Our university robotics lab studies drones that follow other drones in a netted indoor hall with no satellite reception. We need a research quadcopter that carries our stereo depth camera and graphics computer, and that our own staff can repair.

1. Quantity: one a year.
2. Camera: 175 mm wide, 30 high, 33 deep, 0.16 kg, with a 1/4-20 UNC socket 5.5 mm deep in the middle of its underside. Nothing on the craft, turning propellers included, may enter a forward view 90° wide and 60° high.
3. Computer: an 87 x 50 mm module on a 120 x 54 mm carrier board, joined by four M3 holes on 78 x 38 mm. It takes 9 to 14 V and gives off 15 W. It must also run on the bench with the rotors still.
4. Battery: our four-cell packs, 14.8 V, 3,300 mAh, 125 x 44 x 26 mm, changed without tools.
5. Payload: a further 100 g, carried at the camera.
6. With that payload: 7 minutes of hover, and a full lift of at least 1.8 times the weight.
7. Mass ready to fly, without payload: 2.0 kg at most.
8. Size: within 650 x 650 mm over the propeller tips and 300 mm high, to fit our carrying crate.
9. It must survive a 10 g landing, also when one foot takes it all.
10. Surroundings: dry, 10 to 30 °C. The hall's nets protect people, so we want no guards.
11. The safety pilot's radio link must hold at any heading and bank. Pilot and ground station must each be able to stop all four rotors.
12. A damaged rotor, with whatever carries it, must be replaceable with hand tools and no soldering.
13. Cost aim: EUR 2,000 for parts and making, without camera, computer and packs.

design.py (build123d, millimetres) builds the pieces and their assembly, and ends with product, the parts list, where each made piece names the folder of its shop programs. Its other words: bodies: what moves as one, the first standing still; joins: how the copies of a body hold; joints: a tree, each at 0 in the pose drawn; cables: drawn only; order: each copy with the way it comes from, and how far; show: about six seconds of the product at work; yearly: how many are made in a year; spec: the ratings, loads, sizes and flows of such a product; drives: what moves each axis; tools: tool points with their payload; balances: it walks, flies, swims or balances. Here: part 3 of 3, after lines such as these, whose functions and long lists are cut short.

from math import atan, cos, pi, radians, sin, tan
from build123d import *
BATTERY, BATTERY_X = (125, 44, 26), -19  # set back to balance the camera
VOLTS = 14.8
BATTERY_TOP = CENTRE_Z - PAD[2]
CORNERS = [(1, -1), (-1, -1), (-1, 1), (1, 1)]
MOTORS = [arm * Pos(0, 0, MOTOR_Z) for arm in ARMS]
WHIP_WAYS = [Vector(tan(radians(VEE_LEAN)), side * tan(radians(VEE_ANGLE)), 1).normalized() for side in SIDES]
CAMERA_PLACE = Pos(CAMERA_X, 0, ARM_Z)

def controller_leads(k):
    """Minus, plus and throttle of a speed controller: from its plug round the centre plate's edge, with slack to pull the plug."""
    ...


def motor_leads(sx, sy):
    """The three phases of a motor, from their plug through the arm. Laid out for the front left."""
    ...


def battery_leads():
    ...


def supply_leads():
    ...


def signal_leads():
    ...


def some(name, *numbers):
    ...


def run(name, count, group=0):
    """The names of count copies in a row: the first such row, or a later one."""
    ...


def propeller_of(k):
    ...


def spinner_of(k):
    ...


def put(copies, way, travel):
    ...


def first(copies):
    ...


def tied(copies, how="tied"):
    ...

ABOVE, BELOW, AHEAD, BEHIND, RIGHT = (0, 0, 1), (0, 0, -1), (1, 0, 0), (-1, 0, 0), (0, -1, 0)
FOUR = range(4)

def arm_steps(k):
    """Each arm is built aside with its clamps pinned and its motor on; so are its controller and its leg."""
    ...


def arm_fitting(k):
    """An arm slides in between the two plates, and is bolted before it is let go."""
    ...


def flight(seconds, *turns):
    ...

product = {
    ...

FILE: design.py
    # Rails
    #   14.8 V, 62 A peak: battery, 4 mm2 silicone leads, XT90 plug (the main switch, at the right side), shunt, distribution board, six fused branches
    #   12 V, 1.7 A (10.5 V when the pack sags to 13): computer regulator, 3 A fuse; feeds carrier and module, and through them the camera and the fan (5 V)
    #   5 V, 0.5 A: autopilot regulator, 1 A fuse; feeds autopilot, receiver and lights, and holds until the pack is down to 7 V; 3.3 V is made on the autopilot
    # Consumers and signals
    #   motors 1 to 4, 15 A peak: a 20 A fuse and speed controller each; no brake, no encoder
    #   each speed controller: a keyed plug on its two 1 mm2 wires and throttle, and another on the three 0.75 mm2 phases that run through the arm
    #   throttles, battery voltage and current: eight-core lead from the distribution board to the autopilot, one wire on to each controller
    #   gyroscopes, accelerometers, barometer, compass and arming button: on the autopilot board; held down at power-on, the button starts the USB loader
    #   receiver: three wires to the autopilot, a coaxial lead to each antenna; lights: two wires from the autopilot
    #   camera: USB 3 lead to the carrier; fan: two-core lead to the carrier; Wi-Fi aerial: coaxial lead to the module
    #   computer to autopilot: three serial wires on a four-way plug, which can't be swapped with the receiver's; USB socket: a TVS array on its data lines
    #   low battery: the pack has no protection chip, as is usual in flight; the autopilot warns and lands at 14 V, and nothing switches itself off in the air
    #   stop: the pilot's kill switch through the receiver, or the ground station through Wi-Fi; either ends all four throttles
    "cables": [*[cable for k in FOUR for cable in controller_leads(k) + motor_leads(*CORNERS[k])], *battery_leads(), *supply_leads(), *signal_leads()],
    "order": [
        *[step for k in FOUR for step in arm_steps(k)],
        {"group": "power", "steps": [
            first("Distribution board-1"), put("Battery socket-1", RIGHT, 15), put(run("Controller socket", 4), ABOVE, 10),
            put("Branch socket-1, Branch socket-2, Eight-way socket-1", ABOVE, 10)]},
        {"group": "centre", "steps": [
            first("Centre plate-1"), put(run("Battery pad", 2), BELOW, 5), put(run("Board screw", 4), BELOW, 15), put(run("Board spacer", 4), ABOVE, 15),
            put("@power", ABOVE, 25), put(run("Board nut", 4), ABOVE, 15)]},
        {"group": "12 V", "steps": [first("Computer regulator board-1"), put("Regulator socket-1, Regulator socket-2, Red LED-1", ABOVE, 10)]},
        {"group": "5 V", "steps": [first("Autopilot regulator board-1"), put("Regulator socket-3, Regulator socket-4", ABOVE, 10)]},
        {"group": "autopilot", "steps": [
            first("Autopilot board-1"), put("Eight-way socket-2, Four-way socket-1, Three-way socket-1, Two-way socket-1, Branch socket-3", ABOVE, 10),
            put(run("Damping bush", 4), ABOVE, 8)]},
        {"group": "lights", "steps": [first("Light board-1"), put([*run("Green LED", 4), "Two-way socket-2"], ABOVE, 10)]},
        {"group": "bracket", "steps": [first("Camera bracket-1"), put(run("Bracket sleeve", 4), ABOVE, 8), put(run("Payload insert", 2), BELOW, 10)]},
        {"group": "top", "steps": [
            first("Top plate-1"), put("Aerial grommet-1", ABOVE, 5), put("Aerial bracket-1", ABOVE, 10), put(run("Aerial screw", 2), BELOW, 12),
            put(run("Aerial nut", 2), ABOVE, 20), {"put": ["Aerial jack-1"], "path": [[11, 0, 0], [0, 0, 20]]}, put("Jack nut-1", BEHIND, 20),
            put("Wi-Fi aerial-1", BEHIND, 80), put(some("Board screw", 5, 6), BELOW, 15), put(some("Board spacer", 9, 10), ABOVE, 15),
            put("@12 V", ABOVE, 15), put(some("Board nut", 5, 6), ABOVE, 15),
            put("Antenna mount-1", ABOVE, 10), put("Antenna screw-1", ABOVE, 30), put("Antenna nut-1", BELOW, 12),
            put("@lights", ABOVE, 25), put(run("Light screw", 2), ABOVE, 25), put(run("Light nut", 2), BELOW, 10),
            put("Receiver pad-1", ABOVE, 20), put("Receiver-1, Telemetry aerial-1", ABOVE, 25), tied(["Receiver tie-1"]),
            *[put(f"Antenna sleeve-{k + 1}, Antenna tip-{k + 1}", way, 25) for k, way in enumerate(WHIP_WAYS)]]},
        {"group": "deck", "steps": [
            first("Deck-1"), put(run("Deck spacer", 8), BELOW, 10), put(run("Deck screw", 6), ABOVE, 10), put("@bracket", AHEAD, 40),
            put(run("Bracket washer", 4), ABOVE, 5), put(some("Bracket screw", 1, 2), ABOVE, 15), put(some("Board spacer", 5, 6, 7, 8), ABOVE, 10),
            put("Carrier board-1, Carrier ports-1, Carrier sockets-1, Carrier lamp-1, Carrier lamp-2", ABOVE, 10), put(run("Module spacer", 4), ABOVE, 20),
            put("Module board-1, Module plate-1", ABOVE, 20), put("Heat sink-1", ABOVE, 20), put(run("Stack bolt", 4), ABOVE, 35), put(run("Stack nut", 4), BELOW, 15),
            put("Fan frame-1, Fan rotor-1", ABOVE, 15), put(run("Fan screw", 4), ABOVE, 20),
            put("Autopilot tray-1", ABOVE, 10), put("@5 V", ABOVE, 25), put(run("Tray screw", 2), ABOVE, 30), put(run("Tray nut", 2), BELOW, 15),
            put("@autopilot", ABOVE, 15), put(run("Bush screw", 4), ABOVE, 20),
            put(run("Post", 6), ABOVE, 10), put(run("Post screw", 6), BELOW, 15), put(run("Short post", 2), ABOVE, 10),
            put(some("Bracket screw", 3, 4), BELOW, 50)]},
        first("Bottom plate-1"), put("Battery stop-1", BEHIND, 10), put("Battery stop-2", AHEAD, 10),
        put(run("Pillar", 2) + run("Side pillar", 8), ABOVE, 10), put(run("Pillar screw", 10), BELOW, 12),
        *[put(f"@controller {k + 1}", ABOVE, 25) for k in FOUR], tied(run("Controller tie", 2) + run("Lead tie", 2)),
        put("@centre", ABOVE, 25), put(run("Pillar screw", 10, 1), ABOVE, 15),
        *[step for k in FOUR for step in arm_fitting(k)],
        put("@deck", ABOVE, 80), put(run("Frame screw", 8), BELOW, 40), put("@top", ABOVE, 20), put(run("Top screw", 8), ABOVE, 20),
        put("Camera shell-1, Camera face-1, Camera lens-1, Camera lens-2, Camera board-1", AHEAD, 40), put("Tripod washer-1", BELOW, 5),
        put("Tripod screw-1", BELOW, 15), put("USB plug-1, Supply plug-1", BEHIND, 30), tied(run("Tape band", 2), "wound"),
        put("Battery-1, Balance plug-1", BELOW, 40), tied(run("Battery strap", 2), "threaded"), put("Battery plug-1", RIGHT, 30),
        put([propeller_of(k) for k in FOUR], ABOVE, 20), put([spinner_of(k) for k in FOUR], ABOVE, 12),
    ],
    "show": [{"light": True, "seconds": 0.5}, flight(1, 1, 1, 1, 1), flight(1.2, 5, 5, 5, 5), flight(1, 7.5, 9, 9, 7.5),
             flight(1, 11.5, 11.5, 13, 10), flight(1, 14, 14, 17, 14), flight(0.8, 15, 15, 18, 15)],
    "spec": {
        "grams": 1480,
        "volts": VOLTS,
        "mates": [["Camera shell-1", "1/4-20"]],
        # Full thrust; camera with payload, and battery, in a landing of 10 g.
        "loads": [*[{"on": f"Motor base-{k + 1}", "newtons": 10.3, "way": [0, 0, 1], "at": list(MOTORS[k].position)} for k in FOUR],
                  {"on": "Camera shell-1", "newtons": 26, "way": [0, 0, -1], "at": list(CAMERA_PLACE.position)},
                  {"on": "Battery-1", "newtons": 31, "way": [0, 0, -1], "at": [BATTERY_X, 0, BATTERY_TOP]}],
    },
}
